**Kick-off: indoor delivery robot with four lockable compartments**

A supplier of automated blood-collection systems wants a robot to take specimens from its stations to the hospital laboratory, about 100 trips a day. It will sell the robot as part of its own installations, 150 a year.

**Load.** Each compartment takes one transport box 280 wide, 390 deep and 300 mm high, weighing 15 kg. All four are loaded from the same side, between 300 and 1,300 mm above the floor. Each locks separately and stays locked without power; staff with a key can still open it.

**Route.**
- 1.2 m/s on level floors, 8 hours on a charge
- 5 degree ramps and 10 mm sills, from rest and fully loaded
- 750 mm doorways; it turns round on the spot within a 1,000 mm circle
- At most 950 long, 550 wide and 1,500 mm high, and 130 kg empty

**People.**
- It stops before an obstacle from full speed, also going down a wet ramp.
- With the upper boxes in and all doors open, it stands safely on the ramp.
- An open door withstands 100 N on its free edge.
- One person can push a dead robot out of the way.
- Surfaces are wiped with disinfectant every day.

**Interfaces.** The buyer's docks give 29.4 V, 7 A through two contacts, 157 and 183 mm above the floor. Panel controls are 22 mm types to IEC 60947-5-1, which the buyer stocks.

**Service.** The battery must come out in a corridor, with hand tools and without lifting or tipping the robot.

**Cost.** Works cost under €12,000, and all tooling together under €25,000. We are sheet-metal cabinet builders with two fitters for this line. We have no budget for large moulds or press tools.

# The design

**1. Load cases**

The mass budget is 105 kg empty, but the estimate by pieces is nearer 121 kg. I use 121 kg empty and 181 kg with 60 kg of boxes.

- Ramp: 181 × 9.81 × sin 5° = 155 N, plus 35 N of rolling drag at 2 percent, makes 190 N.
- Door: 100 N acts 407 mm from the hinge line, so 41 N m.
- Energy: 8 hours.

**2. Two by two, above a low base**

Four 300 mm boxes in one column make 1,200 mm without any floors between them. On a 350 mm base that breaks the height limit. Two columns of two fit. Each locker is 320 wide, 439 deep and 386 high. The door stay's bracket leaves about 340 mm of height behind the door. Locker floors and ceilings lie between 375 and 1,180 mm.

The cabinet stands on four posts, 25 mm clear of the base cover. Two laser scanners at opposite corners look out through this gap. A single front scanner would leave the robot without a protective field when it backs into the dock.

**3. Drive wheels at mid-length**

With the axle at mid-length the cabinet's corners sweep a 903 mm circle. An axle 250 mm further back would make that about 1,370 mm. Four swivel casters stand at the corners.

Each wheel needs 190 × 0.0825 / 2 = 7.8 N m on the ramp. A bought 165 mm hub servo gives 8 N m rated and 22 peak. It has no belt or gearbox to maintain over 100 trips a day. Geared motors inboard would need the 308 mm between the rockers, and the battery sled takes 216 of it.

**4. Keeping the tyres loaded**

A rigid base with six wheels would lift its drive wheels at the foot of a ramp, where the floor asks for 310 × sin 5° / 2 = 13.5 mm. Sprung drive wheels follow that, but their load doesn't grow with the boxes. Set for 650 N, they grip with 390 N at a friction of 0.6. The front casters of the full robot would then need about 565 N at a 10 mm sill.

So each side gets two linked rockers. Their pivots lie 135 mm before and behind the axle, and the casters 175 mm beyond the pivots. Until a rocker meets its rubber stop, the tyres carry 175 / 310 = 56 percent: 670 N empty, 1,002 N full. The front casters now need about 390 N at the sill. The tyres grip with 600 N and the motors push with 2 × 22 / 0.0825 = 533 N. A swing of 3 degrees moves wheel against caster by 16 mm. Nothing gives in roll.

The rockers are milled from aluminium 6061-T6, 26 × 25 mm. A caster at 500 N that trails outward by 28 mm bends one with 500 × 0.203 = 101.5 N m, about 55 MPa beside the pivot's holes. They swing on 12 mm hardened pins in polymer bushes. Rubber rings cushion the end of the swing.

**5. A chassis of two plates**

The pan is 5 mm S355 with a low well for drives and electrics, and raised shelves over the casters. The deck is 5 mm aluminium. Four pivot forks and four pillars join them, so the two plates together take the wheels' sideways overhang. Both are cut by laser, with four bends in the pan, which spares a welded tube frame and its jig.

**6. The lockers are the structure**

The lockers are welded from stainless 304, mostly 1 mm, which stands most disinfectants. Walls, trays, back and a 2 mm face frame make a stiff box between floor plate and ceiling. A separate frame of 30 mm aluminium profile, 8.5 m at about 0.85 kg/m, would add about 7 kg and carry nothing that this box can't.

The outer shells only cover it, so they are 1.5 mm aluminium: about 5.6 kg for the pair, where steel would be over 16 kg, most of it high up.

**7. Doors that people lean on**

The doors hinge at seams in the end faces and take the round corners with them. A slotted stainless bar stops each at 105 degrees. It then pulls 77.9 mm from the hinge line: 100 × 407.5 / 77.9 = 523 N, or 27 MPa beside its slot. The upper hinge takes about 600 N, so 5 mm strips back the hinges and folded ears tie the jambs to floor and ceiling.

Solenoid locks sit in pairs between the columns, so no lead crosses a hinge. They hold without power. A key in the roof releases all four by cable.

**8. Stopping, and moving a dead robot**

At 1.2 m/s the scanners' protective field reaches 1.5 m. With the pivots 115.5 mm up, braking forward takes 115.5 / 310 = 37 percent of the tyres' grip off their load. On a wet ramp at a friction of 0.3 that leaves 1,002 / (1 + 0.3 × 0.37) = 902 N, so the braking force is 0.3 × 902 − 155 = 116 N, or 0.64 m/s². That takes 1.12 m, plus 0.24 m for 0.2 s of reaction. The front bumper feels only what lies too low for the scanners.

Spring brakes of 14 N m in each hub hold the ramp, which needs 12.8 N m in all. A latching selector opens them, if need be from a small battery of its own: 0.6 Ah at 0.8 A lasts 45 minutes. With that alone, a full robot let go on the ramp would run away with 155 − 35 = 120 N, so a spring-return 22 mm button on the roof, in series with the selector, keeps the brakes open only while it is held.

**9. Power and wiring**

The battery is 25.6 V, 40 Ah: 1,024 Wh, or 128 W on average over 8 hours. Strapped to a sled, it draws out 330 mm to the rear once the rear skirt, the plug and two thumb screws are off. Two more screws, reached through the side hatches, free the sled altogether. Brass strips at 157 and 183 mm meet the dock.

One trunk of three cables rises through a sleeve in the gap to sockets in the cabinet's floor, then between the locker columns to the roof. Motor leads have slack for the rockers.

**10. Making it within the tooling budget**

- **Laser and press brake:** pan, deck, lockers, shells, doors, skirts and brackets. Corners of shells and doors are wrapped round simple formers.
- **Vacuum forming:** roof, sill and base cover in ABS. Injection moulds of up to 820 × 470 mm would use up the tooling budget. Forming asks for 3 degrees of draft and round edges.
- **Milling and turning:** rockers, forks, wheel carriers, posts, the rear switch's cup. The pivots are reamed in jigs.
- **Printing:** screen housing in PA12 and camera pod in resin.
- **Bought:** hub servos, casters, battery, scanners, locks, hinges, touch computer and 22 mm controls.

**11. Order of assembly**

1. Fit electrics, stop posts, rockers with motors, and casters to the pan.
2. Add sled rail, sensor plate, power board and battery; close with the deck and its cover.
3. Build the cabinet on its floor: lockers, ceiling, lock board, key release, sill.
4. Lower it onto the posts. Bolt it through hand holes in the lower lockers and plug in the trunk.
5. Fit locks, doors, shells and roof. All come off again with the cabinet in place.
6. Plug in the battery; fit skirts and bumper.

**12. Check against the brief**

- Boxes and reach: met; the smallest margins are 40 mm in width and height.
- Size: met, 827 long, 520 + 2 × 9 = 538 wide over both hatch latches, 1,335 high. Doorway: met, with about 105 mm each side.
- Turning circle: met, 903 mm.
- Mass: budget 105 kg, estimate 121 kg, limit 130 kg; not shown until weighed.
- Speed: met, 139 / 60 × π × 0.165 = 1.2 m/s, with 21 of each motor's 250 W.
- Ramp: to be tested. At 181 kg it takes 7.8 of the rated 8 N m; a robot at the 130 kg limit would need 8.2 when full. Starting draws on the 22 N m peak. The motors' heating on the longest ramp must be worked out.
- Sills of 10 mm from rest: missed by the sum. The edge lies 39 mm ahead of the axle, which raises the tyres' load to 1,002 × 310 / 271 = 1,146 N: that takes 45 N m, and the motors peak at 44. A stronger hub servo must be chosen, then tested. A 15 mm step will need a run-up.
- Eight hours: not shown. Units and open brakes draw about 82 W, level driving 35 × 1.2 = 42 W; that leaves 4 of 128 W for losses. Unless the robot often stands still, it needs a larger battery; to be tested on a real route.
- Stopping: 1.36 m worked against a 1.5 m field; to be tested wet. Below the scanners' gap, 258 mm up, the bumper acts only on touch: a timely stop by the depth cameras is still to be designed.
- Standing on the ramp with doors open: estimated to tip at 16 degrees at the least; to be tested.
- Locking and key release: met; each door has its own lock, and the key's cables pull 10 mm where a bolt needs 8.
- Door load: 27 MPa in the stay bar; the whole door with its hinges is to be tested.
- Pushing a dead robot: met on the level, with 35 N when full, for 45 minutes without main power. Up the ramp it takes 190 N, with one hand on the brake button; to be tested. At a sill the front casters alone need 390 N, too much for that: wedges must be provided.
- Disinfectant: paint and sealed joints serve it; ABS, acrylic and stainless, which chlorine can pit, are to be tested with the hospital's agents.
- Dock: met, with strips at 170 ± 13 mm and a fused feed for its 7 A.
- Controls: met; stop button, brake button, selector and the power switch at the rear are 22 mm types. The power switch sits in a cup 10 mm deep in the skirt: its knob is 18 mm high, and flush on the skirt it would stand 7 mm beyond the charging strips beside it, which stand out only 11. Sunk, it stays 3 mm behind them. It needs 36 mm behind the skirt's face, which are free. The key release is mechanical and only shares their 22 mm hole.
- Battery access: met, with the rear skirt and both hatches off.
- Cost: not costed, nor are tooling and the two fitters' hours for 150 a year; release needs all three. Formed covers, laser-cut sheet and bought hub servos serve it.

One danger and one trade-off remain. On a base of 460 mm, a sideways push of an estimated 158 N at 1,200 mm would overturn the empty robot, or 150 N with its doors open. So base, wheels and casters stand 30 mm further out on each side: that adds 121 × 9.81 × 30 / 1,200 = 30 N, and the 3 kg of wider sheet add 4 N. It takes 192 N to overturn it, or 184 N with its doors open; whether that is enough is not settled. At the foot of the ramp the rubber stops take an estimated 135 N off the tyres; when wet, the full robot still grips with 0.3 × 867 = 260 N, and needs 190.

Next:

1. Stance: settle what push it must stand and test that, with doors open too; if it falls short, ballast up to the 130 kg limit adds only 192 × 9 / 121 = 14 N, and the ramp must then be tested at that mass. The width limit leaves 6 mm a side; more must be asked of the buyer. Release waits for this.
2. Brake button: test it on the ramp with a full robot. Release waits for this too.

design.py (build123d, millimetres) builds the pieces and their assembly, and ends with product, the parts list, where each made piece names the folder of its shop programs. Its other words: bodies: what moves as one, the first standing still; joins: how the copies of a body hold; joints: a tree, each at 0 in the pose drawn; stops: copies that meet at the end of a range; loops: pins that close a linkage; rolls: how it runs on the floor; cables: drawn only; order: each copy with the way it comes from, and how far; show: about six seconds of the product at work; along: threaded on before the wire is fixed; carries: the load of its use; yearly: how many are made in a year; spec: the ratings, loads, sizes and flows of such a product; drives: what moves each axis; tools: tool points with their payload. Part 1 of 4:

FILE: design.py
"""Four-locker hospital delivery robot: a sheet-metal cabinet on a differential-drive base with linked rockers.

The front is at -x, the doors are at -y. Large panels share the robot's centre line as their origin.
"""
import functools
import math

from build123d import *


UP, DOWN, FORE, AFT, NEAR, FAR = (Vector(v) for v in [(0, 0, 1), (0, 0, -1), (-1, 0, 0), (1, 0, 0), (0, -1, 0), (0, 1, 0)])
BOTH = (-1, 1)
LOW = (Align.CENTER, Align.CENTER, Align.MIN)
HIGH = (Align.CENTER, Align.CENTER, Align.MAX)


def four(x, y):
    return [(i * x, j * y) for i in BOTH for j in BOTH]


def sin(degrees):
    return math.sin(math.radians(degrees))


def cos(degrees):
    return math.cos(math.radians(degrees))


# ---- Standard holes and stock
CLEAR = {3: 3.4, 4: 4.5, 6: 6.6, 8: 9}  # ISO 273 medium
CLINCH_HOLE, STANDOFF_HOLE = {3: 4.2, 4: 5.4}, {3: 4.2, 4: 7.1}  # self-clinching nuts and standoffs
FORMED_HOLE = 5  # for M4 through a formed cover, which grows with warmth
PANEL_HOLE, PANEL_THREAD = 22.3, 22  # IEC 60947-5-1 operators
SKIN_T, BRACKET_T, PLATE_T, WASHER_T, HEAVY_WASHER_T = 1.5, 2, 5, 1.6, 4
EDGE_BREAK = 0.3  # on the cut edges of the painted panels, which hands meet
COVER_T, ROOF_T, SILL_T, FORM_DRAFT = 2.9, 2.7, 3.3, 3  # what forming leaves of 3 mm sheet, and of 4 mm in the sill

# ---- Base outside
BASE_L, BASE_W, BASE_R = 724, 520, 46
SKIRT_Z0, SKIRT_Z1, SKIRT_END_Z, SKIRT_RISE_X = 58.5, 249.5, 78, (232, 252)
NOTCH_W, NOTCH_Z = 270, 88.5
REAR_NOTCH_WRAP = 45  # at the rear the notch runs on over the trailing casters, so far round each corner
COVER_Z, COVER_H, COVER_EDGE = 250, 5 + COVER_T, 7.5
HATCH_X, HATCH_STEP_X, HATCH_FOOT_X, HATCH_STEP_Z, HATCH_SEAM = 283, 228, 200, 106, 1
VENT_COUNT, VENT_PITCH, VENT_W, VENT_H, VENT_Z = 54, 7, 3, 18, 85
LATCH_L, LATCH_H, LATCH_Z, LATCH_SCREW_X, LATCH_DEPTH = 136, 32, 216, 58, 20
GRILLE_Z, GRILLE_D, GRILLE_PITCH, GRILLE_COUNT = 155, 3, (10, 9), (30, 8)
DOCK_WINDOW, DEPTH_WINDOW, DEPTH_WINDOW_R, DEPTH_Z = (52, 28), (86, 22), 9, 236
BAR_Z, BAR_H, BAR_T, BAR_Y, BAR_WRAP = 220, 14, 2, 112, 55
BUMPER_L, BUMPER_D, BUMPER_H, BUMPER_X, BUMPER_CAP = 244, 14, 28, -361, 24
LIDAR_XY, LIDAR_D, LIDAR_TOP, LIDAR_SCREW = (-307, -179), 42, 279, 22
LIDAR_BODY_D, LIDAR_FLANGE = 50, 3
CONTACT_L, CONTACT_H, CONTACT_T, CONTACT_Z, CONTACT_GAP, CONTACT_SCREW_Y = 100, 12, 6, 170, 26, 35
CONTACT_BLOCK, BLOCK_SCREW_Y, POWER_Y = (140, 56), 61, -105
POWER_SUNK, CUP_D, CUP_T, CUP_RIM, CUP_SCREWS = 10, 46, 3, (78, 52), [(0, -32), (0, 32)]  # the power switch's cup
LUG_WINDOW, LUG_SCREWS = (30, 10), [(0, k * CONTACT_GAP / 2) for k in BOTH]  # for M4 ring lugs
DOCK_Z, DOCK_SCREWS = 222, [(-48, 0), (48, 0)]  # the camera over the charging strips

# ---- Chassis
PAN_T, PAN_BEND_R, PAN_Z, SHELF_Z, WELL_X, PAN_L, PAN_W = 5, 7.5, 60, 90, 234, 714, 512
WELL_TOP, SHELF_TOP = PAN_Z + PAN_T, SHELF_Z + PAN_T
DECK_Z = 241  # the skirts' top tabs pass 2 above the deck
DECK_TOP = DECK_Z + PLATE_T
PILLAR_D, PILLARS = 16, four(254, 158)
POST_D, POSTS, POST_SPIGOT, POST_HOLE = 24, four(290, 100), (12, 4), 12.4
SLEEVE_D, SLEEVE_BORE, SLEEVE_H, SLEEVE_COLLAR_D = 40, 34, 47, 46
SLEEVE_COLLAR = COVER_Z + COVER_H - COVER_T - DECK_Z - 0.5
COVER_SCREWS = four(200, 120)
SKIRT_LOW_SCREWS, SKIRT_FOOT_SCREWS = four(349, 75), four(213, 249)
HATCH_PINS, HATCH_PIN_D, HATCH_PIN_HOLE, HATCH_FOOT_W, HATCH_TILT, LATCH_SQUARE = four(195, 248), 4, 5.5, 14, 7.5, 8

# ---- Wheels and suspension
WHEEL_D, WHEEL_W, TREAD_T, TRACK = 165, 50, 10, 420  # 6.5 inch hub servo
AXLE_D, AXLE_FLATS, AXLE_Z = 20, 16, WHEEL_D / 2
# On each side two rockers, linked over the axle, share the weight: the tyres keep 56 percent of it, empty or loaded (670 N and 1000 N).
# No spring gives in roll, so the empty robot stands against a side push of 192 to 207 N at a height of 1200, as the casters trail.
PIVOT_X, ROCKER_LANE, ROCKER_W, ROCKER_T, ROCKER_SWING = 135, 167, 26, 25, 3
CASTER_H = 103
PIVOT_Z, PIVOTS = CASTER_H + ROCKER_T / 2, four(PIVOT_X, ROCKER_LANE)
ROCKER_CRANK_X, ROCKER_FILLET, ROCKER_EYE_D, IDLER_NOSE_X = 195, 10, 40, 44
PIVOT_D, PIVOT_PLAY, BUSH_D, BUSH_L, BUSH_FLANGE = 12, 0.04, 14, 12, (20, 1)
FORK_W, FORK_T, FORK_NECK, FORK_SLOT_H, FORK_SHOULDER = 52, 30, 20, 73, 84
FORK_SLOT = ROCKER_W + 2 * BUSH_FLANGE[1] + 0.2
FORK_SCREWS, FORK_PINS = ([(k * j * 7, j * 20) for j in BOTH] for k in BOTH)
SPRING_PIN_D, SPRING_PIN_L, SET_SCREW_L = 6, 12, 6
ROLLER_D, ROLLER_W, ROLLER_STUD, LINK_H, LINK_SLOT, LINK_SCREWS = 19, 11, 20, 36, (23, 19.1), (56, 100)  # KR19
ROLLER_SHANK_D, ROLLER_SHANK_L = 8, 10  # the plain part of its stud, h7
BUFFER_D, BUFFER_T, BUFFER_SPIGOT, BUFFER_REACH = 24, 6, (16, 3), 76  # its far edge lies so far from the pivot
STOP_GAP = 4.5  # from a level rocker to the spigot: the swing ends before a caster reaches a skirt
BUFFER_BORE = BUFFER_SPIGOT[0] - 0.4
STOP_POST_L = CASTER_H - STOP_GAP - BUFFER_SPIGOT[1] - WELL_TOP
STOP_POSTS = [(k * (BUFFER_REACH - BUFFER_D / 2) - PIVOT_X, j * (ROCKER_LANE + 3 * (k < 0))) for j in BOTH for k in BOTH]
CARRIER_L, CLAMP_L, CLAMP_GAP, CAP_T = 76, 64, 0.3, 8
CLAMP_SCREWS, CARRIER_PINS = ([(i * x, 0) for i in BOTH] for x in (19, 31))
BOX_L, BOX_W, BOX_H, BOX_Y, BOX_FOOT, BOX_SLOT = 182, 70, 118, 181.75, 15, (84, 28)
BOX_SCREWS = [(i * (BOX_L / 2 + 7.5), BOX_W / 2) for i in BOTH]
CASTERS, CASTER_D, CASTER_TRAIL, CASTER_FORK_W, CASTER_TREAD = four(310, 193), 68, 28, 52, 20
CASTER_YAWS = (105, 75, 255, 285)
CASTER_PLATE, CASTER_BOLTS, CASTER_PIVOT, CASTER_STOP, CASTER_SWING = 70, four(26, 26), (12, 54), (20, 30), 16
CASTER_CORE_D, CASTER_ADJUSTER, CASTER_PLATE_T, CASTER_PLATE_R, CASTER_ROOM = 44, (28, 0, 40), 7, 8, 3

# ---- Electrics in the base
BATTERY, BATTERY_X, BATTERY_Z, BATTERY_SOCKET, BATTERY_PLUG = (340, 160, 110), 86, SHELF_TOP + BRACKET_T, (44, 18, 14), (50, 28, 24)
STRAP_W, STRAP_XS, STRAP_Y, STRAP_HALF, EAR_Z, PAD_T, PAD_FITTED = 30, (60, 200), 93, 100, 24, 4, 2.8
STRAP_SCREWS, SLED_HALF = [(x, j * STRAP_Y) for x in STRAP_XS for j in BOTH], BATTERY[1] / 2 + 1 + BRACKET_T
SLED_X, SLED_EDGE, SLED_SCREWS = (-92, 346), 108, [(316, j * 50) for j in BOTH]
TONGUE_L, TONGUE_W, TONGUE_TIP, HANDLE, HANDLE_SLOT = 26, 40, 22, (130, 52), (96, 26)
SLED_STOPS, SLED_CATCHES = [(BATTERY_X + x, y) for x, y in four(BATTERY[0] / 2 + 4, 40)], [(SLED_X[0] + 10, j * 102) for j in BOTH]
KEEPER, KEEPER_X, KEEPER_Y, KEEPER_Z, KEEPER_HOLES = (94, 18), 299, 110, SHELF_Z + 32, [(-39, 2), (39, 2)]
KEEPER_SCREWS = [(KEEPER_X + x, j * (KEEPER_Y + y)) for x, y in KEEPER_HOLES for j in BOTH]
RAIL_X, RAIL_HALF, RAIL_SCREWS = (SLED_X[0] - 5, 220), 50, [(x, j * 64) for x in (-75, 190) for j in BOTH]
COMPUTER, COMPUTER_XY = (60, 170, 110), (-192, 0)
DRIVER, DRIVER_XY = (32, 150, 97), (-136, 0)
CONTACTOR, CONTACTOR_XY = (50, 44, 58), (160, -217)
ISOLATOR, ISOLATOR_XY = (56, 44, 56), (160, 217)
BRANCH_FUSE, BRANCH_FUSE_XY = (40, 22, 30), (160, 211)
RELAY, RELAY_XY = (76, 45, 100), (-160, -217)
REGULATOR, REGULATOR_XY = (74, 70, 32), (160, -216)
RESISTOR, RESISTOR_XY = (28, 16, 14), (186, -166)
RELEASE_BATTERY, RELEASE_BATTERY_XY = (70, 32, 60), (-160, 217)
CONVERTER, CONVERTER_XY = (74, 64, 32), (-160, 216)
FOOT, FOOT_T = 9, 2  # a unit's screws stand so far beyond its case
SENSOR_X, SENSOR_DEPTH, SENSOR_SCREW_Y, FAN_Y, FAN_SIZE, FAN_SCREW = -335, 25, 22.5, 85, 60, 25
SENSOR_NOSE, LENS_PITCH, BEZEL_T = 3, 28, 2
SENSOR_FEET = [(-321, -60), (-321, 60)]
BUMPER_LEAD_XY, BUMPER_LEAD_HOLE = (-333, 0), 8
BOARD_T = 1.6
POWER_BOARD, POWER_BOARD_XY, POWER_BOARD_Z, POWER_BOARD_HOLES = (90, 160), (-280, 0), SHELF_Z + 14, four(25, 75)
POWER_PLUGS = {"battery": (-8, 54), "charger": (30, 32), "converter": (-32, 38), "relay": (-32, -38), "trunk": (-32, 0),
               "fan": (-32, 19), "front bars": (-32, -19), "rear bars": (30, -38), "brakes": (30, -19), "regulator": (10, 0),
               "release battery": (-32, -57), "driver": (30, -57)}

# ---- Cabinet outside
LENGTH, WIDTH, CORNER = 820, 470, 60
SHELL_Z0, SHELL_Z1, SHELL_FLANGE = 350, 1206, 22
SILL_Z, SILL_TOP, SILL_L, SILL_W, SILL_R, SILL_EDGE = 283, 349.5, 728, 450, 48, 7
SCOOP_W, SCOOP_H, SCOOP_DEPTH, SCOOP_SLOPE = 176, 42, 2, 20
SONAR_D, SONAR_X, SONAR_Z, SELECTOR_X, SILL_CAMERA_Z = 24, 165, 315, -259, 303
DOOR_H, DOOR_T, SEAM, DOOR_ZS, DOOR_OPEN = 416, 2, 3, (568, 987), 105
HINGE_X, HINGE_Y, HINGE_L, HINGE_SPREAD, KNUCKLE_D = 409, -167, 100, 125, 6
ROOF_Z, ROOF_H, ROOF_BAND, ROOF_SLOPE, ROOF_EDGE = 1206.5, 28 + ROOF_T, 8, 43, 6
ROOF_TOP = ROOF_Z + ROOF_H
PANEL_T, PANEL_Z, PANEL_W0, PANEL_W1, PANEL_R = 5, 759, 200, 248, 26
PANEL_END_X, PANEL_TAPE = -280, 0.15
STRIP_L, STRIP_W, STRIP_Z, EYE_Z, EYE_D = 340, 10, 992, 1191, 8
STOP_XY, MICROPHONE_D, MICROPHONE_SUNK, ROOF_NOTCH = (-192, 0), 6, 0.5, (52, 26, 2)
BRAKE_XY = (-258, 0)  # the button that holds the brakes open
SCREEN_W, SCREEN_H, SCREEN_DEPTH, SCREEN_TILT, SCREEN_Y, SCREEN_EDGE = 236, 148, 46, 35, -208, 5.5
POD_W, POD_H, POD_DEPTH, POD_LEAD = 52, 22, 26, 19
SCREEN_SCREWS, SCREEN_LEAD_XY, SCREEN_LEAD_D = [(i * 95, y) for i in BOTH for y in (-166, -146)], (0, -150), 22
SCREEN_WALL, SCREEN_LEDGE, BOSS_D, BOSS_H, INSERT_D, INSERT_L = 3, 4, 13, 9, 5, 6
DISPLAY_BODY, DISPLAY_Y, DISPLAY_DEPTH, DISPLAY_GAP, VESA = (200, 106), 80, 11, 0.1, four(37.5, 37.5)  # VESA 75
FOAM_T, FOAM_FITTED = 2, 1.3
DISPLAY_GASKET, HOUSING_GASKET, HOUSING_GASKET_Y = (231, 137, 4), (215, 50, 4), -157  # length, breadth and width of the band

# ---- Cabinet inside
SHELL_PLAY = 1.5  # the shells hang from the ceiling, and their lower flanges pass so far under the floor
FLOOR_Z = SHELL_Z0 + SKIN_T + SHELL_PLAY
FLOOR_TOP, CEILING_TOP = FLOOR_Z + PLATE_T, SHELL_Z1 - SKIN_T
CEILING_Z = CEILING_TOP - BRACKET_T
PLATE_INSET = 4.5
PLATE_R = CORNER - PLATE_INSET
SHELL_SCREWS = four(397, 100) + [(i * x, 222) for x in (300, 60) for i in BOTH]
SHELL_PINS, SHELL_FORK = four(397, 100) + [(i * 8, 222) for i in BOTH], 7.6
BAND_H, BAND_RIM, BAND_GAP = 8, 4, 2  # the bands above and below the doors stay so far from the face frame
BAND_SCREWS = [(i * x, y) for x, y in [(100, -222), (280, -222), (392, -180)] for i in BOTH]
SILL_SPACER_D, SILL_SCREWS, SILL_BRACKET_SCREWS = 10, four(200, 160), [(-312, -25), (-312, 25)]
LOCKER_X0, LOCKER_X1, LOCKER_H, FACE_Y, BACK_Y = 32, 352, 386, -213, 228
WALL_T, WALL_FLANGE, TRAY_T, TRAY_FLANGE, BACK_T, FRAME_T, GROMMET_D = 1, 20, 1, 15, 0.8, 2, 5
LOCKER_W, LOCKER_D, WALL_H = LOCKER_X1 - LOCKER_X0, BACK_Y - FACE_Y - FRAME_T, CEILING_Z - FLOOR_TOP
LOCKER_X, LOCKER_Y, WALL_Z = (LOCKER_X0 + LOCKER_X1) / 2, BACK_Y - LOCKER_D / 2, FLOOR_TOP + WALL_H / 2
WALL_SCREW_X, WALL_SCREW_Y = 11, 160
WALL_SCREWS = [(i * x, LOCKER_Y + j * WALL_SCREW_Y) for x in (LOCKER_X0 - WALL_SCREW_X, LOCKER_X1 + WALL_SCREW_X) for i in BOTH for j in BOTH]
SERVICE_WINDOW, SERVICE_RIM, SERVICE_SCREWS = (230, 250), 15, four(122, 132)
RETURN_X, JAMB_Y = 376, HINGE_Y + 4
JAMB_EAR_X, JAMB_EAR_L, JAMB_EAR_W = 394, 24, 16
JAMB_SCREWS = [(i * JAMB_EAR_X, JAMB_Y + JAMB_EAR_W / 2) for i in BOTH]
CARCASS_SCREWS = WALL_SCREWS + JAMB_SCREWS
LEAF_SCREWS, WING_SCREWS = [(17, -38), (17, 38)], [(14, -12), (14, 12)]
HINGE_STRIP, HINGE_STRIP_X, WING_ACCESS = (20, 400), 14.5, 8.5
DOOR_PAN_T, DOOR_PAN_Y, DOOR_PAN_X, BOND_LINE = 1.5, FACE_Y - 4.1, 364, 0.8
GASKET_INSIDE, GASKET_W, GASKET_FOOT, GASKET_LIP, GASKET_H = (LOCKER_W + 2, LOCKER_H + 2, 7), 6, 1, 0.9, 4.4
STAY_PIVOT, STAY_ANCHOR, STAY_Z, STAY_W, STAY_PLAY = (130, -34), (174, -5), 178, 18, 0.3  # from the door's hinge line, at half height
STAY_BRACKET_T, STAY_BRACKET_W, STAY_BRACKET_H, STAY_SCREW = 3, 48, 28, (14, 161)
ANCHOR_L, ANCHOR_W, STAY_BACKING = 120, 34, (100, 52)
SHOULDER_D, SHOULDER_L, SHOULDER_THREAD = 8, 2.5, 9  # DIN 923 M6
LOCK, LOCK_X, LOCK_SCREW_Z, BOLT, BOLT_Y, BOLT_STROKE = (22, 40, 96), 13, 40, 6, 14, 8
LOCK_WINDOW, LOCK_PLATE_SCREWS = (50, 150), four(19, 63)
STRIKER_W, STRIKER_L, STRIKER_SCREWS = 12, 27, (11, 21)
LAMP, LAMP_X = (200, 14, 8), 142
ROOF_SCREWS, SCREEN_PROPS = four(330, 150) + [(0, 190)], [(i * 60, y) for i in BOTH for y in (-192, -120)]
BEAM_X, BEAM_HALF, BEAM_BRIM, BEAM_WINDOW = (-356, -40), 34, 52, (40, 48)
BEAM_SCREWS = [(x, j * (BEAM_BRIM - 8)) for x in (BEAM_X[0] + 14, BEAM_X[1] - 14) for j in BOTH]
STOP_CONTACTS, STOP_DEPTH = (30, 40, 28), 48
KEY_CASE, KEY_XY, KEY_TOP, KEY_CAP_D, KEY_CAP_H = (44, 60, 22), (70, 100), ROOF_TOP + 4.5, 35, 6.5
KEY_SEAL, KEY_GROOVE = (26, 2), (2.7, 1.5)  # the O-ring's bore and cord; its groove's width and depth
LOCK_BOARD, LOCK_BOARD_XY, LOCK_BOARD_Z, LOCK_BOARD_HOLES = (100, 120), (115, -40), CEILING_Z + 8, four(45, 55)
LOCK_PLUGS = {"trunk": (-40, 36), "lock 1": (-40, 16), "lock 2": (-40, -2), "lock 3": (-40, -20), "lock 4": (-40, -38),
              "lamps": (-18, 52), "strip": (4, 52), "screen": (-14, -52), "router": (26, 52)}
TRUNK_PEG_D, TRUNK_PEG_AHEAD = 3, 4.3  # the locating peg of the trunk's socket, Micro-Fit 3.0
ROUTER, ROUTER_XY, READER_XY = (60, 80, 20), (-100, 125), (220, -165)
RISER, FRONT_RISER_XY = (24, 240), (-380, 0)
TRUNK = {"power": (6, 0, 5), "data": (-5, 9, 4), "stop": (-5, -9, 4)}  # each cable's x, y and diameter
SOCKETS, SOCKET_THREAD, SOCKET_NECK, SOCKET_BODY = {"power": (0, 0), "data": (0, 26), "stop": (0, -26)}, 16, 13, 14


# ---- Modelling helpers

def facing(point, way):
    """A place whose z axis points the given way: for a screw, toward its head."""
    return Location(Plane(origin=point, z_dir=way))


def at(points, z, way=UP):
    return [facing((x, y, z), way) for x, y in points]


def side_plane(y=0):
    """Sketch axes x and z; its normal points to -y."""
    return Plane.XZ.offset(-y)


def beside(points, t):
    """The line that runs t to the left of a line of straights."""
    points = [Vector(p) for p in points]
    lefts = [UP.cross(b - a).normalized() for a, b in zip(points, points[1:])]
    return [p + (a + b) * (t / (1 + a.dot(b))) for p, a, b in zip(points, lefts[:1] + lefts, lefts + lefts[-1:])]


def folded(points, t, radii=None):
    """The section of a bent sheet that lies to the left of points; inside radii of one thickness unless given."""
    right, left = [Vector(p) for p in points], beside(points, t)
    with BuildSketch() as section:
        Polygon(*right, *left[::-1], align=None)
        for k, radius in enumerate(radii or [t] * (len(points) - 2), 1):
            turns_left = (right[k] - right[k - 1]).cross(right[k + 1] - right[k]).Z > 0
            fillet(section.vertices().sort_by_distance(right[k])[0], radius + t * turns_left)
            fillet(section.vertices().sort_by_distance(left[k])[0], radius + t * (not turns_left))
    return section.sketch


def flange(middle, length, back, way, t, width, relief=None):
    """Folds a flange from a sheet's edge, with a relief at each end. middle is on the outer corner; the sheet runs back from it."""
    plane = Plane(origin=middle, x_dir=back, z_dir=back.cross(way))
    with Locations(plane):
        Box(2.5 * t, t, length + 2 * (relief or t), align=(Align.MIN, Align.MIN, Align.CENTER), mode=Mode.SUBTRACT)
    extrude(plane * folded([(0, width), (0, 0), (3 * t, 0)], t), amount=length / 2, both=True)


def tray_flanges(plane, length, width, t, height):
    """Folds all four edges of a sheet that lies on plane, toward its normal."""
    for way, reach, span in [(plane.x_dir, length, width), (plane.y_dir, width, length)]:
        for i in BOTH:
            flange(plane.origin + way * (i * reach / 2), span - 5 * t, way * -i, plane.z_dir, t, height, 2.5 * t)


def break_edges(sheet, size, open_holes=()):
    """Breaks the cut edges on both sides of a sheet; size 0 leaves it as it is cut.
    open_holes: diameters of the round holes that no head covers. The others stay sharp, as clinch fasteners need."""
    owners = {}
    for face in sheet.faces():
        for edge in face.edges():
            owners.setdefault(edge, []).append(face)
    sharp = {edge for edge, faces in owners.items() if faces[0].normal_at(edge @ 0.5).dot(faces[-1].normal_at(edge @ 0.5)) < 0.999}
    sides = list(sheet.faces().sort_by(SortBy.AREA)[-2:])
    for face in sides:
        for edge in face.edges():
            sides += [other for other in owners[edge] if edge not in sharp and other not in sides]
    if size:
        cut = [edge for face in sides for edge in face.edges() if edge in sharp]
        chamfer([edge for edge in cut if not edge.is_closed or round(edge.length / math.pi, 1) in open_holes], size)


def pierce(places, d, depth=12):
    """Round holes through a wall at each place."""
    with Locations(*places):
        Cylinder(d / 2, 2 * depth, mode=Mode.SUBTRACT)


def circles(points, d):
    with Locations(*points):
        Circle(d / 2, mode=Mode.SUBTRACT)


def windows(points, length, width, radius):
    with Locations(*points):
        RectangleRounded(length, width, radius, mode=Mode.SUBTRACT)


def turned(*profile):
    """Revolves an outline of (radius, z) about z."""
    with BuildSketch(Plane.XZ) as outline:
        Polygon(*profile, align=None)
    revolve(outline.sketch, Axis.Z)


def sector(radius, start, end):
    with BuildSketch() as fan:
        Circle(radius)
        Polygon((0, 0), *[(2 * radius * cos(a), 2 * radius * sin(a)) for a in (start + (end - start) * k / 4 for k in range(5))], align=None, mode=Mode.INTERSECT)
    return fan.sketch


def unit_screws(size, centre=(0, 0)):
    """Where a unit's two feet are screwed down: at the ends of its longer side."""
    dx, dy = (size[0] / 2 + FOOT, 0) if size[0] > size[1] else (0, size[1] / 2 + FOOT)
    return [(centre[0] + i * dx, centre[1] + i * dy) for i in BOTH]


def unit_case(size):
    """The case of a bought unit, standing on its two feet."""
    with BuildSketch() as foot:
        RectangleRounded(*(v + 4 * FOOT * (v == max(size[:2])) - 4 for v in size[:2]), 3)
        circles(unit_screws(size), CLEAR[4])
    extrude(foot.sketch, amount=FOOT_T)
    with BuildSketch() as case:
        RectangleRounded(size[0], size[1], 2)
    extrude(case.sketch, amount=size[2])


def shifted(points, by):
    return [(x + by[0], y + by[1]) for x, y in points]


def lidar_screws():
    return [(i * x, i * y) for i in BOTH for x, y in shifted(four(LIDAR_SCREW, LIDAR_SCREW), LIDAR_XY)]


LIDARS = [(i * LIDAR_XY[0], i * LIDAR_XY[1]) for i in (1, -1)]
UNITS = {"Computer": (COMPUTER, COMPUTER_XY), "Motor driver": (DRIVER, DRIVER_XY), "Contactor": (CONTACTOR, CONTACTOR_XY),
         "Isolator": (ISOLATOR, ISOLATOR_XY), "Safety relay": (RELAY, RELAY_XY), "Release battery": (RELEASE_BATTERY, RELEASE_BATTERY_XY)}
DECK_UNITS = {"Branch fuse": (BRANCH_FUSE, BRANCH_FUSE_XY), "Converter": (CONVERTER, CONVERTER_XY), "Regulator": (REGULATOR, REGULATOR_XY),
              "Precharge resistor": (RESISTOR, RESISTOR_XY)}  # they hang under the deck, which cools them
UNIT_SCREWS, DECK_UNIT_SCREWS = ([p for unit in units.values() for p in unit_screws(*unit)] for units in (UNITS, DECK_UNITS))
PAN_FORK_SCREWS, PAN_FORK_PINS = ([p for centre in PIVOTS for p in shifted(holes, centre)] for holes in (FORK_SCREWS, FORK_PINS))
BOX_FEET = [(x, j * (BOX_Y + y)) for x, y in BOX_SCREWS for j in BOTH]
POWER_BOARD_POSTS = shifted(POWER_BOARD_HOLES, POWER_BOARD_XY)


# ---- Chassis

def make_chassis_pan(edge_break=EDGE_BREAK):
    """A hat section: the well carries drives and electrics, the raised shelves pass over the casters, whose plates rise through windows."""
    rise, step = SHELF_Z - PAN_Z, WELL_X
    with BuildPart() as pan:
        section = folded([(-PAN_L / 2, rise), (-step, rise), (-step, 0), (step, 0), (step, rise), (PAN_L / 2, rise)], PAN_T, [PAN_BEND_R] * 4)
        extrude(Plane.XZ * section, amount=PAN_W / 2, both=True)
        with BuildSketch():
            RectangleRounded(PAN_L, PAN_W, BASE_R - 4)
            windows([(0, j * TRACK / 2) for j in BOTH], WHEEL_D + 11, WHEEL_W + 8, 4)
            windows([(0, j * ROCKER_LANE) for j in BOTH], CLAMP_L + 12, ROCKER_W + 16, 4)
            windows(CASTERS, CASTER_PLATE + 2 * CASTER_ROOM, CASTER_PLATE + 2 * CASTER_ROOM, CASTER_PLATE_R + CASTER_ROOM)
            circles(PAN_FORK_SCREWS + STOP_POSTS + PILLARS, CLEAR[6])
            circles(PAN_FORK_PINS, SPRING_PIN_D)
            circles(KEEPER_SCREWS, STANDOFF_HOLE[4])
            circles(POWER_BOARD_POSTS, STANDOFF_HOLE[3])
            circles([BUMPER_LEAD_XY], BUMPER_LEAD_HOLE)
            circles(HATCH_PINS, HATCH_PIN_HOLE)
            circles(UNIT_SCREWS + RAIL_SCREWS + SLED_SCREWS + BOX_FEET + SENSOR_FEET + SKIRT_LOW_SCREWS + SKIRT_FOOT_SCREWS, 4)
        extrude(amount=rise + PAN_T, mode=Mode.INTERSECT)
        break_edges(pan, edge_break, (4, SPRING_PIN_D, HATCH_PIN_HOLE))
    return pan.part


def make_deck():
    with BuildPart() as deck:
        with BuildSketch():
            RectangleRounded(PAN_L, PAN_W, BASE_R - 4)
            windows([(-PAN_L / 2, 0)], 62, DEPTH_WINDOW[0] + 16, 5)
            windows([(0, j * (BASE_W / 2 - LATCH_DEPTH - 1)) for j in BOTH], 40, 3.6, 1)  # keepers of the hatch latches
            windows([(-170, 0), (190, 0)], 120, 150, 15)  # hand holes for wiring the base
            circles(PILLARS, CLEAR[6])
            circles(PIVOTS, CLEAR[8])
            circles(DECK_UNIT_SCREWS, 4)
            circles(POSTS, POST_HOLE)
            circles(LIDARS, LIDAR_D + 1)
            circles(lidar_screws(), 3)
            circles([(0, 0)], SLEEVE_D + 0.4)
            circles(COVER_SCREWS, STANDOFF_HOLE[4])
        extrude(amount=PLATE_T)
    return deck.part


def thread_depth(d):
    return 2.5 * d


def tap_drill(d):
    return {3: 2.5, 4: 3.3, 6: 5, 8: 6.8}[d]


def drill_depth(d):
    return thread_depth(d) + 4


def tapped_hole(d):
    """A blind tapped hole that runs up from z = 0."""
    core = tap_drill(d) / 2
    with BuildPart() as hole:
        turned((0, 0), (d / 2 + 0.5, 0), (d / 2, 0.5), (d / 2, thread_depth(d)), (core, thread_depth(d)), (core, drill_depth(d)), (0, drill_depth(d) + core * 0.6))
    return hole.part


def drilled_hole(d, depth):
    """A blind hole that runs up from z = 0 and ends in the drill's point."""
    with BuildPart() as hole:
        turned((0, 0), (d / 2, 0), (d / 2, depth), (0, depth + 0.3 * d))
    return hole.part


def tap(places, d):
    """Blind tapped holes, each along the z of its place."""
    hole = tapped_hole(d)
    with Locations(*places):
        add(hole, mode=Mode.SUBTRACT)


def spacer(d, length, thread, spigot=None):
    """spigot: diameter and length of a step at each end."""
    with BuildPart() as rod:
        if spigot:
            r, s, h = d / 2, spigot[0] / 2, spigot[1]
            half = [(0, 0), (s - 1, 0), (s, 1), (s, h), (r - 1, h), (r, h + 1)]
            turned(*half, *[(x, length - z) for x, z in half[::-1]])
        else:
            Cylinder(d / 2, length, align=LOW)
            chamfer(rod.edges().filter_by(GeomType.CIRCLE), 0.5)
        tap([Pos(), facing((0, 0, length), DOWN)], thread)
    return rod.part


def make_pillar():
    return spacer(PILLAR_D, DECK_Z - SHELF_TOP, 6)


POST_L = FLOOR_Z - DECK_TOP + 2 * POST_SPIGOT[1]


def make_waist_post():
    """Its spigots locate it in the deck, and the cabinet on it."""
    return spacer(POST_D, POST_L, 8, POST_SPIGOT)


def make_sill_spacer():
    return spacer(SILL_SPACER_D, FLOOR_Z - SILL_Z - SILL_T, 4)


def make_trunk_sleeve():
    """Guards the cables across the waist; its collar lies between deck and cover."""
    r, bore, rim = SLEEVE_D / 2, SLEEVE_BORE / 2, SLEEVE_COLLAR_D / 2
    with BuildPart() as sleeve:
        turned((bore + 0.5, 0), (r - 0.5, 0), (r, 0.5), (r, PLATE_T), (rim, PLATE_T), (rim, SLEEVE_COLLAR), (r, SLEEVE_COLLAR), (r, SLEEVE_H - 1),
               (r - 1, SLEEVE_H), (bore + 0.5, SLEEVE_H), (bore, SLEEVE_H - 0.5), (bore, 0.5))
    return sleeve.part


# ---- Suspension

GROOVE_TOP = AXLE_Z + AXLE_FLATS / 2
CLAMP_Z = AXLE_Z - AXLE_FLATS / 2 + CLAMP_GAP


def rocker_plan(start):
    """From start along the lane, cranked past the pillar to the caster's foot; drawn in the quarter of +x and +y."""
    (x, y), half, foot = CASTERS[-1], ROCKER_W / 2, CASTER_PLATE / 2
    crank, lean = y - ROCKER_LANE, half * math.tan(math.radians(22.5))
    inner = [(start, ROCKER_LANE - half), (ROCKER_CRANK_X + lean, ROCKER_LANE - half), (ROCKER_CRANK_X + crank + lean, y - half), (x - 2 * foot + half, y - half)]
    outer = [(start, ROCKER_LANE + half), (ROCKER_CRANK_X - lean, ROCKER_LANE + half), (ROCKER_CRANK_X + crank - lean, y + half), (x - 2 * foot + half, y + half)]
    with BuildSketch() as plan:
        Polygon(*inner, (x - foot, y - foot), (x + foot, y - foot), (x + foot, y + foot), (x - foot, y + foot), *outer[::-1], align=None)
        fillet([v for v in plan.vertices() if v.X > start], ROCKER_FILLET)
        circles([(x, y)], ROCKER_EYE_D)
    return plan.sketch


ROCKER_PIVOT = facing((PIVOT_X, ROCKER_LANE, 0), FAR)
ROCKER_BOLTS = shifted(CASTER_BOLTS, CASTERS[-1])


def rocker(start):
    """Alike above and below, so that one piece serves left and right. A caster at 500 N bends it with 55 MPa at the pivot."""
    with BuildPart() as arm:
        extrude(rocker_plan(start), amount=ROCKER_T / 2, both=True)
        pierce([ROCKER_PIVOT], PIVOT_D, ROCKER_W)
        with Locations(*[ROCKER_PIVOT * facing((0, 0, k * ROCKER_W / 2), UP * k) for k in BOTH]):
            Cone(PIVOT_D / 2, PIVOT_D / 2 + 0.5, 0.5, align=HIGH, mode=Mode.SUBTRACT)
        pierce(at([(PIVOT_X, ROCKER_LANE)], 0), 6, ROCKER_T)
        pierce(at(ROCKER_BOLTS, 0), CLEAR[6], ROCKER_T)
    return arm.part


def make_drive_rocker():
    """Stands on the front caster and the drive wheel. The motor's reaction presses the tyre down as it climbs.
    The cross hole over the axle is reamed H7 from the inner flank for the roller's shank"""
    with BuildPart() as arm:
        add(rocker(-CARRIER_L / 2))
        pierce(at(shifted(CLAMP_SCREWS, (0, ROCKER_LANE)), 0) + [facing((0, ROCKER_LANE, 0), FAR)], 8, ROCKER_W)
        pierce(at(shifted(CARRIER_PINS, (0, ROCKER_LANE)), 0), SPRING_PIN_D, ROCKER_T)
    return arm.part


def make_idler_rocker():
    """Stands on the rear caster, and by its link plate on the drive rocker"""
    with BuildPart() as arm:
        add(rocker(IDLER_NOSE_X))
        pierce([facing((x, ROCKER_LANE, 0), FAR) for x in LINK_SCREWS], 8, ROCKER_W)
    return arm.part


def make_link_plate(stock=0):
    """Its slot rides on the drive rocker's roller with 250 N. stock: what the laser leaves on the slot's flanks"""
    with BuildPart() as plate:
        with BuildSketch():
            with Locations((-LINK_H / 2 - 2, 0)):
                RectangleRounded(LINK_SCREWS[1] + LINK_H - 2, LINK_H, 8, align=(Align.MIN, Align.CENTER))
            SlotOverall(*(v - 2 * stock for v in LINK_SLOT), mode=Mode.SUBTRACT)
            circles([(x, 0) for x in LINK_SCREWS], CLEAR[8])
        extrude(amount=CAP_T)
    return plate.part


def make_link_roller():
    """Track roller KR19, its origin on the face that bears on the rocker. Its needles and outer ring are drawn as one with the stud"""
    r, top = ROLLER_D / 2, 0.6 + ROLLER_W
    with BuildPart() as roller:
        turned((0, -ROLLER_STUD), (3.4, -ROLLER_STUD), (4, 0.6 - ROLLER_STUD), (4, 0), (7.5, 0), (7.5, 0.6), (r, 0.6), (r, top - 0.5), (r - 0.5, top), (0, top))
        with BuildSketch(Plane.XY.offset(top)):
            RegularPolygon(2, 6, major_radius=False)
        extrude(amount=-4, mode=Mode.SUBTRACT)
    return roller.part


FORK_H, FORK_PIVOT = DECK_Z - WELL_TOP, facing((0, 0, PIVOT_Z - WELL_TOP), FAR)


def fork_plan():
    """Across the robot and upward."""
    half = [(FORK_SLOT / 2, FORK_SLOT_H), (FORK_SLOT / 2, 0), (FORK_W / 2, 0), (FORK_W / 2, FORK_SHOULDER),
            (FORK_NECK / 2, FORK_SHOULDER + (FORK_W - FORK_NECK) / 2), (FORK_NECK / 2, FORK_H)]
    with BuildSketch() as plan:
        Polygon(*half, *[(-y, z) for y, z in half[::-1]], align=None)
        fillet([v for v in plan.vertices() if 0 < v.Y < FORK_H], ROCKER_FILLET)
    return plan.sketch


def make_pivot_fork():
    """Straddles a rocker. It is pinned to the pan and screwed to the deck, which together take the wheel's overhang of 26 N m"""
    pin_hole = drilled_hole(SPRING_PIN_D, SPRING_PIN_L)
    with BuildPart() as fork:
        extrude(Plane.YZ * fork_plan(), amount=FORK_T / 2, both=True)
        pierce([FORK_PIVOT], BUSH_D, FORK_W)
        tap(at(FORK_SCREWS, 0), 6)
        tap(at([(0, 0)], FORK_H, DOWN), 8)
        with Locations(*FORK_PINS):
            add(pin_hole, mode=Mode.SUBTRACT)
    return fork.part


def make_pivot_bush():
    """Its origin is under the flange. The loaded robot presses it with 7 MPa."""
    bore, r, (rim, t) = PIVOT_D / 2, BUSH_D / 2, BUSH_FLANGE
    with BuildPart() as bush:
        turned((bore, t - BUSH_L), (r - 0.4, t - BUSH_L), (r, t + 0.8 - BUSH_L), (r, 0), (rim / 2, 0), (rim / 2, t), (bore, t))
    return bush.part


def make_pivot_pin():
    return capsule(PIVOT_D - PIVOT_PLAY, FORK_W)


def make_spring_pin():
    """ISO 8752, as it sits in its hole; its slit is left out"""
    r = SPRING_PIN_D / 2
    with BuildPart() as pin:
        turned((r - 1.2, 0), (r - 0.4, 0), (r, 1), (r, SPRING_PIN_L - 1), (r - 0.4, SPRING_PIN_L), (r - 1.2, SPRING_PIN_L))
    return pin.part


def make_wheel_carrier():
    """Pinned under the drive rocker; its groove takes the flats of the motor's axle. Its origin is on the top face."""
    with BuildPart() as carrier:
        Box(CARRIER_L, ROCKER_W, CASTER_H - CLAMP_Z, align=HIGH)
        with Locations((0, 0, GROOVE_TOP - CASTER_H)):
            Box(AXLE_D + 0.1, ROCKER_W, AXLE_FLATS, align=HIGH, mode=Mode.SUBTRACT)
        pierce(at(CLAMP_SCREWS, 0), CLEAR[8], CASTER_H)
        pierce(at(CARRIER_PINS, 0), SPRING_PIN_D, CASTER_H)
    return carrier.part


def make_axle_cap():
    """Its two screws, at 7 N m, clamp the flats against 54 N m."""
    with BuildPart() as cap:
        with BuildSketch():
            RectangleRounded(CLAMP_L, ROCKER_W, 4)
            circles(CLAMP_SCREWS, CLEAR[8])
        extrude(amount=CAP_T)
    return cap.part


def make_stop_post():
    """One under each arm of the drive rocker. Its spigot holds the buffer, and is the hard stop behind it"""
    r, s, top = BUFFER_D / 2, BUFFER_SPIGOT[0] / 2, STOP_POST_L + BUFFER_SPIGOT[1]
    with BuildPart() as post:
        turned((0, 0), (r - 0.5, 0), (r, 0.5), (r, STOP_POST_L), (s, STOP_POST_L), (s, top - 0.5), (s - 0.5, top), (0, top))
        tap([Pos()], 6)
    return post.part


def make_wheel_box():
    """Keeps the tyre's spray out of the electrics; the hatch closes its outer side. The origin is at the foot of its inner wall."""
    t = SKIN_T
    with BuildPart() as box:
        with BuildSketch(Plane.XZ):
            Rectangle(BOX_L, BOX_H, align=(Align.CENTER, Align.MIN))
            SlotOverall(*BOX_SLOT, rotation=90, mode=Mode.SUBTRACT)
        extrude(amount=-t)
        flange((0, 0, BOX_H), BOX_L - 5 * t, DOWN, FAR, t, BOX_W, 2.5 * t)
        for i in BOTH:
            flange((i * BOX_L / 2, 0, (BOX_H - 2.5 * t) / 2), BOX_H - 2.5 * t, FORE * i, FAR, t, BOX_W, 2.5 * t)
            flange((i * (BOX_L / 2 - t), BOX_W / 2, 0), 30, UP, AFT * i, t, BOX_FOOT + t)
        pierce(at(BOX_SCREWS, 0), CLEAR[4], 2)
    return box.part


def make_buffer():
    """A rubber ring of 60 Shore A that grips its post, and cushions the outer part of the swing."""
    with BuildPart() as buffer:
        with BuildSketch():
            Circle(BUFFER_D / 2)
            circles([(0, 0)], BUFFER_BORE)
        extrude(amount=BUFFER_T)
    return buffer.part


def ring(inner, outer, z0, z1):
    with BuildPart() as part:
        turned((inner, z0), (outer, z0), (outer, z1), (inner, z1))
    return part.part


# ---- Hub servo, bought: its axis is z, outboard is +z

HUB_R, MAGNET_R, STATOR_R, BEARING_R, BEARING_Z, BEARING_W = WHEEL_D / 2 - TREAD_T, 64, 60, 18.5, 12, 9
AXLE_END = TRACK / 2 - ROCKER_LANE + ROCKER_W / 2


def make_motor_stator():
    r = AXLE_D / 2
    with BuildPart() as stator:
        turned((0, -AXLE_END), (r - 1, -AXLE_END), (r, 1 - AXLE_END), (r, -3), (40, -3), (40, -13), (STATOR_R, -13), (STATOR_R, 13), (40, 13),
               (40, 3), (r, 3), (r, BEARING_Z + BEARING_W), (0, BEARING_Z + BEARING_W))
        with PolarLocations(STATOR_R - 6, 27):
            Box(14, 3, 26, mode=Mode.SUBTRACT)
        with Locations(*[(0, j * (AXLE_FLATS / 2 + r), -AXLE_END) for j in BOTH]):
            Box(AXLE_D, AXLE_D, ROCKER_W, align=LOW, mode=Mode.SUBTRACT)
    return stator.part


def make_motor_hub():
    w, seat, end = WHEEL_W / 2, BEARING_R + 0.02, BEARING_Z + BEARING_W + 0.2
    with BuildPart() as hub:
        turned((0, w), (26, w), (30, w - 2), (58, w - 2), (62, w), (HUB_R, w), (HUB_R, -w), (AXLE_D / 2 + 0.3, -w), (AXLE_D / 2 + 0.3, -end),
               (seat, -end), (seat, -BEARING_Z), (24, -BEARING_Z), (24, -20), (MAGNET_R, -20), (MAGNET_R, 19), (24, 19), (24, BEARING_Z),
               (seat, BEARING_Z), (seat, end), (0, end))
    return hub.part


def make_tyre():
    with BuildPart() as tyre:
        add(ring(HUB_R, WHEEL_D / 2, -WHEEL_W / 2, WHEEL_W / 2))
        fillet(tyre.edges().filter_by(GeomType.CIRCLE).sort_by(SortBy.RADIUS)[-2:], 5)
    return tyre.part


def make_motor_magnets():
    return ring(STATOR_R + 0.5, MAGNET_R, -14, 14)


def make_motor_bearing():
    """6904-2RS, 20 x 37 x 9."""
    return ring(AXLE_D / 2, BEARING_R, -BEARING_W / 2, BEARING_W / 2)


def make_motor_brake():
    return ring(AXLE_D / 2, 37, -11, -3)


def make_motor_encoder():
    return ring(AXLE_D / 2, 28, 3, 8)


# ---- Sprung twin-wheel caster, bought: its origin is on the floor under the swivel

CASTER_AXLE, CASTER_RACE = (-CASTER_TRAIL, CASTER_D / 2), CASTER_H - CASTER_PLATE_T


def make_caster_plate():
    z = CASTER_RACE
    with BuildPart() as plate:
        with BuildSketch(Plane.XY.offset(z)):
            RectangleRounded(CASTER_PLATE, CASTER_PLATE, CASTER_PLATE_R)
            circles(CASTER_BOLTS, 6)
        extrude(amount=CASTER_PLATE_T)
        with BuildSketch(Plane.XZ):
            Polygon((0, z), (12.05, z), (12.05, z + 2), (18.1, z + 2), (18.1, z + 5.1), (0, z + 5.1), align=None)
        revolve(axis=Axis.Z, mode=Mode.SUBTRACT)
    return plate.part


def make_caster_fork():
    """Houses the spring that holds the arm down on its stop pin."""
    z = CASTER_RACE
    with BuildPart() as fork:
        with BuildSketch(Plane.XZ) as side:
            Polygon((20, 81), (20, z - 2), (-8, z - 2), (-8, 81), (3, 60), (9, 40), (9, 22), (28, 22), (28, 62), align=None)
            fillet(side.vertices().group_by(Axis.Y)[0], 5)
            circles([CASTER_PIVOT], 10.1)
            circles([CASTER_STOP], 6)
        extrude(amount=CASTER_TREAD + 2.4, both=True)
        turned((0, z - 2.5), (25, z - 2.5), (25, z - 0.1), (12, z - 0.1), (12, z + 2.1), (18, z + 2.1), (18, z + 5), (0, z + 5))
        pierce([facing(CASTER_ADJUSTER, AFT)], 6, 8)
    return fork.part


def make_caster_arm():
    """Two cheeks on a hollow pivot. The stop pin's slot lets the wheels rise by 12."""
    pin = Vector(CASTER_STOP) - Vector(CASTER_PIVOT)
    with BuildPart() as arm:
        with BuildSketch(Plane.XZ) as cheek:
            Polygon((20, 64), (2, 64), (-42, 38), (-36, 23), (28, 21), (35, 36), align=None)
            fillet(cheek.vertices(), 6)
            circles([CASTER_AXLE], 10.1)
            with BuildLine(mode=Mode.PRIVATE) as way:
                CenterArc(CASTER_PIVOT, pin.length, math.degrees(math.atan2(pin.Y, pin.X)), CASTER_SWING)
            SlotArc(way.edge(), 6.1, mode=Mode.SUBTRACT)
        extrude(amount=CASTER_FORK_W / 2, both=True)
        Box(200, 2 * CASTER_TREAD + 5, 200, mode=Mode.SUBTRACT)
        with Locations(facing((CASTER_PIVOT[0], 0, CASTER_PIVOT[1]), FAR)):
            Cylinder(5, CASTER_FORK_W)
            Cylinder(3, CASTER_FORK_W, mode=Mode.SUBTRACT)
    return arm.part


def make_caster_wheel():
    with BuildPart() as wheel:
        add(ring(CASTER_CORE_D / 2, CASTER_D / 2, 0, CASTER_TREAD))
        fillet(wheel.edges().filter_by(GeomType.CIRCLE).sort_by(SortBy.RADIUS)[-2:], 3)
    return wheel.part


def make_caster_core():
    r, w = CASTER_CORE_D / 2, CASTER_TREAD
    with BuildPart() as core:
        turned((5, 0), (r, 0), (r, w), (r - 5, w), (r - 6, w - 2), (5, w - 2))
    return core.part


def make_caster_adjuster():
    """Sets the spring's preload."""
    return capsule(6, 18)


def make_caster_pin():
    grip = CASTER_FORK_W + 0.2
    with BuildPart() as pin:
        Cylinder(3, grip)
        with Locations(*[facing((0, 0, k * grip / 2), UP * k) for k in BOTH]):
            Cylinder(5, 3, align=LOW)
        with BuildSketch(Plane.XY.offset(grip / 2 + 1), Plane.XY.offset(-grip / 2 - 3)):
            RegularPolygon(2, 6, major_radius=False)
        extrude(amount=2, mode=Mode.SUBTRACT)
    return pin.part

def make_caster_axle():
    grip = CASTER_FORK_W + 0.2
    with BuildPart() as axle:
        Cylinder(5, grip)
        with BuildSketch(Plane.XY.offset(grip / 2), Plane.XY.offset(-grip / 2 - 3)):
            RegularPolygon(5.5, 6, major_radius=False)
        extrude(amount=3)
    return axle.part


# ---- Base skin

def hatch_outline(grow=0):
    half = [(HATCH_FOOT_X + grow, SKIRT_Z0), (HATCH_STEP_X + grow, HATCH_STEP_Z - grow), (HATCH_X + grow, HATCH_STEP_Z - grow), (HATCH_X + grow, SKIRT_Z1)]
    with BuildSketch() as outline:
        Polygon(*half, *[(-x, z) for x, z in half[::-1]], align=None)
        fillet(outline.vertices().group_by(Axis.Y)[1], 6)
    return outline.sketch


def bar_band(inner, outer, height, short):
    """A round-ended band along the front and round the near corner, between two radii; its origin is the corner's centre."""
    with BuildPart() as band:
        with BuildSketch() as plan:
            add(sector(outer, 180, 180 + BAR_WRAP - math.degrees(short / BASE_R)))
            Circle(inner, mode=Mode.SUBTRACT)
            with Locations((-outer, 0)):
                Rectangle(outer - inner, BASE_W / 2 - BASE_R - BAR_Y - short, align=Align.MIN)
        extrude(amount=height / 2, both=True)
        fillet([e for e in band.edges().filter_by(GeomType.LINE) if abs(e.length - outer + inner) < 0.01], height / 2 - 0.5)
    return band.part


BAR_PLACES = [Pos(BASE_R - BASE_L / 2, BASE_R - BASE_W / 2, BAR_Z), Pos(BASE_R - BASE_L / 2, BASE_W / 2 - BASE_R, BAR_Z) * Rot(180, 0, 0)]
BAR_BACK = BASE_R - SKIN_T


def make_light_bar():
    """Opal acrylic, bent hot and taped over the skirt's slot."""
    return bar_band(BASE_R, BASE_R + BAR_T, BAR_H, 0)


@functools.cache
def skirt_blank():
    """One end of the skirt, drawn as the front. It slides in a little low, and four screws near its rim draw it up against the pan."""
    x, y, t = BASE_L / 2, BASE_W / 2, SKIN_T
    with BuildPart() as skirt:
        section = folded([(-HATCH_FOOT_X, y), (-x, y), (-x, -y), (-HATCH_FOOT_X, -y)], t, [BASE_R - t] * 2)
        extrude(Pos(0, 0, SKIRT_Z0) * section, amount=SKIRT_Z1 - SKIRT_Z0, dir=UP)
        with BuildSketch(Plane.XZ):
            add(hatch_outline(HATCH_SEAM))
            Polygon((-x, SKIRT_Z0), (-SKIRT_RISE_X[0], SKIRT_Z0), (-SKIRT_RISE_X[1], SKIRT_END_Z), (-x, SKIRT_END_Z), align=None)
        extrude(amount=y, both=True, mode=Mode.SUBTRACT)
        with Locations((-x, 0, NOTCH_Z)):
            Box(10, NOTCH_W, 20, align=HIGH, mode=Mode.SUBTRACT)
        flange((-x, 0, NOTCH_Z), BUMPER_L, UP, AFT, t, SHELL_FLANGE, (NOTCH_W - BUMPER_L) / 2)
        for j in BOTH:
            flange((-x, j * 112, SKIRT_Z1), 100, DOWN, AFT, t, SHELL_FLANGE)
            flange((SKIRT_FOOT_SCREWS[0][0], j * y, SKIRT_Z0), 16, UP, NEAR * j, t, 18, 8)
        pierce(at(SKIRT_LOW_SCREWS[:2], NOTCH_Z) + at(SKIRT_FOOT_SCREWS[:2], SKIRT_Z0), CLEAR[4])
        with Locations(*BAR_PLACES):
            add(bar_band(BAR_BACK - 1, BASE_R + 1, BAR_H - 5, 2.5), mode=Mode.SUBTRACT)
    return skirt.part


def grille():
    """The perforated field: a grid that leaves out its corners and the dock window."""
    spots = [(p.position.X, p.position.Y) for p in GridLocations(*GRILLE_PITCH, *GRILLE_COUNT).local_locations]
    far_y, far_z = max(spots)
    return [(y, GRILLE_Z + z) for y, z in spots
            if not (abs(y) < DOCK_WINDOW[0] / 2 + 6 and abs(z) < DOCK_WINDOW[1] / 2 + 6) and not (abs(y) > far_y - 1 and abs(z) > far_z - 1)]


def make_front_skirt(edge_break=EDGE_BREAK):
    with BuildPart() as skirt:
        add(skirt_blank())
        pierce([facing((-BASE_L / 2, y, z), FORE) for y, z in grille()], GRILLE_D, 2)
        with BuildSketch(Plane.YZ.offset(-BASE_L / 2)):
            with Locations((0, GRILLE_Z)):
                RectangleRounded(*DOCK_WINDOW, 2)
            with Locations((0, DEPTH_Z)):
                RectangleRounded(*DEPTH_WINDOW, DEPTH_WINDOW_R)
        extrude(amount=SKIN_T, mode=Mode.SUBTRACT)
        break_edges(skirt, edge_break, (GRILLE_D,))
    return skirt.part


def make_rear_skirt(edge_break=EDGE_BREAK):
    """Carries the charging strips with their camera, the power switch and two more light bars"""
    with BuildPart() as skirt:
        add(skirt_blank())
        with BuildSketch(Plane.YZ.offset(-BASE_L / 2)):
            with Locations((0, CONTACT_Z)):
                RectangleRounded(CONTACT_L - 4, CONTACT_GAP + 18, 5)
            with Locations(*[(j * BLOCK_SCREW_Y, CONTACT_Z) for j in BOTH]):
                Circle(CLINCH_HOLE[4] / 2)
            with Locations((0, DOCK_Z)):
                RectangleRounded(*DOCK_WINDOW, 2)
                with Locations(*DOCK_SCREWS):
                    Circle(CLEAR[4] / 2)
            with Locations((-POWER_Y, CONTACT_Z)):
                Circle(CUP_D / 2 + 0.3)
                with Locations(*CUP_SCREWS):
                    Circle(CLINCH_HOLE[4] / 2)
        extrude(amount=SKIN_T, mode=Mode.SUBTRACT)
        with BuildSketch(Plane.XY.offset(SKIRT_END_Z)):
            with Locations((BASE_R - BASE_L / 2, BASE_R - BASE_W / 2)):
                add(sector(BASE_R + 1, 180, 180 + REAR_NOTCH_WRAP))
                Rectangle(BASE_R + 1, (BASE_W - NOTCH_W) / 2 - BASE_R, align=(Align.MAX, Align.MIN))
            mirror(about=Plane.XZ)
        extrude(amount=NOTCH_Z - SKIRT_END_Z, dir=UP, mode=Mode.SUBTRACT)
        break_edges(skirt, edge_break)
    return skirt.part


def make_hatch(edge_break=EDGE_BREAK):
    y = -BASE_W / 2
    with BuildPart() as hatch:
        with BuildSketch(side_plane(y)):
            add(hatch_outline())
            with Locations((0, VENT_Z)), GridLocations(VENT_PITCH, 0, VENT_COUNT, 1):
                SlotOverall(VENT_H, VENT_W, rotation=90, mode=Mode.SUBTRACT)
            windows([(0, LATCH_Z)], 97, 21, 2)
            circles([(i * LATCH_SCREW_X, LATCH_Z) for i in BOTH], CLEAR[4])
        extrude(amount=-SKIN_T)
        break_edges(hatch, edge_break)
    return hatch.part


def make_hatch_foot():
    """Welded inside the hatch; it stands on the pan, and its pin drops into a hole there. The origin is on the foot's underside, on the pin's axis."""
    wall = SKIN_T - BASE_W / 2 - HATCH_PINS[0][1]
    with BuildPart() as foot:
        extrude(Plane.YZ * folded([(wall, 28), (wall, 0), (7, 0)], SKIN_T), amount=HATCH_FOOT_W / 2, both=True)
        pierce(at([(0, 0)], 0), HATCH_PIN_D + 0.1, 2)
    return foot.part


def make_hatch_pin():
    """ISO 2338 4 x 10, plug welded into the foot. It reaches through the pan, so that a tipped hatch hangs on it."""
    return capsule(HATCH_PIN_D, 10)


def make_hatch_latch():
    """The case of a bought quarter-turn latch; z points out of the hatch."""
    with BuildPart() as latch:
        with BuildSketch():
            RectangleRounded(LATCH_L, LATCH_H, 3)
        extrude(amount=5)
        Box(96, 20, LATCH_DEPTH - 0.1, align=HIGH)
        pierce(at([(i * LATCH_SCREW_X, 0) for i in BOTH], 0), 4, 5)
        pierce(at([(0, 0)], 0), 12.1, LATCH_DEPTH)
        extrude(Pos(0, 0, -10) * sector(9, 0, 120), amount=3, dir=UP, mode=Mode.SUBTRACT)
    return latch.part


def make_latch_lever():
    """The latch's moving part, with its key barrel; the square takes the cam."""
    with BuildPart() as lever:
        with BuildSketch(Plane.XZ):
            Polygon((-64, 5.1), (64, 5.1), (64, 6.5), (30, 6.5), (-30, 9), (-38, 9), align=None)
        extrude(amount=LATCH_H / 2 - 1, both=True)
        with BuildSketch():
            waist = [(-64, LATCH_H / 2 - 1), (-36, LATCH_H / 2 - 1), (-24, LATCH_H / 2 - 5), (64, LATCH_H / 2 - 4)]
            Polygon(*[(x, -y) for x, y in waist], *waist[::-1], align=None)
        extrude(amount=10, mode=Mode.INTERSECT)
        with Locations((48, 0, 6.5)):
            Cylinder(9, 2, align=LOW)
            Box(2, 9, 4, align=LOW, mode=Mode.SUBTRACT)
        turned((0, -LATCH_DEPTH), (6, -LATCH_DEPTH), (6, 6), (0, 6))
        extrude(Pos(0, 0, -9.9) * sector(8.9, 0, 30), amount=2.8, dir=UP)
        with Locations((0, 0, -LATCH_DEPTH)):
            Box(LATCH_SQUARE, LATCH_SQUARE, BRACKET_T - 0.2, align=HIGH)
        pierce(at([(0, 0)], -LATCH_DEPTH), 6, 10)
    return lever.part


def make_latch_cam():
    """Reaches 4 into its slot in the deck."""
    with BuildPart() as cam:
        with BuildSketch():
            with Locations((0, -9)):
                RectangleRounded(20, DECK_TOP - LATCH_Z + 8, 4, align=(Align.CENTER, Align.MIN))
            Rectangle(LATCH_SQUARE + 0.25, LATCH_SQUARE + 0.25, mode=Mode.SUBTRACT)
        extrude(amount=BRACKET_T)
    return cam.part


def cover_form(wall=0, below=0):
    """The base cover's outside, or with wall the room under it, carried on below the rim."""
    with BuildPart() as form:
        inset = wall - below * math.tan(math.radians(FORM_DRAFT))
        with BuildSketch(Plane.XY.offset(-below)):
            RectangleRounded(BASE_L - 2 * inset, BASE_W - 2 * inset, BASE_R - inset)
        extrude(amount=COVER_H - wall + below, taper=FORM_DRAFT)
        fillet(form.edges().group_by(Axis.Z)[-1], COVER_EDGE - wall)
    return form.part


COVER_HOLES = [(POSTS, POST_D + 2), (LIDARS, LIDAR_D + 2), ([(0, 0)], SLEEVE_D + 1), (COVER_SCREWS, FORMED_HOLE)]


def make_base_cover():
    with BuildPart() as cover:
        add(cover_form())
        add(cover_form(COVER_T, 1), mode=Mode.SUBTRACT)
        for points, d in COVER_HOLES:
            pierce(at(points, COVER_H), d)
    return cover.part
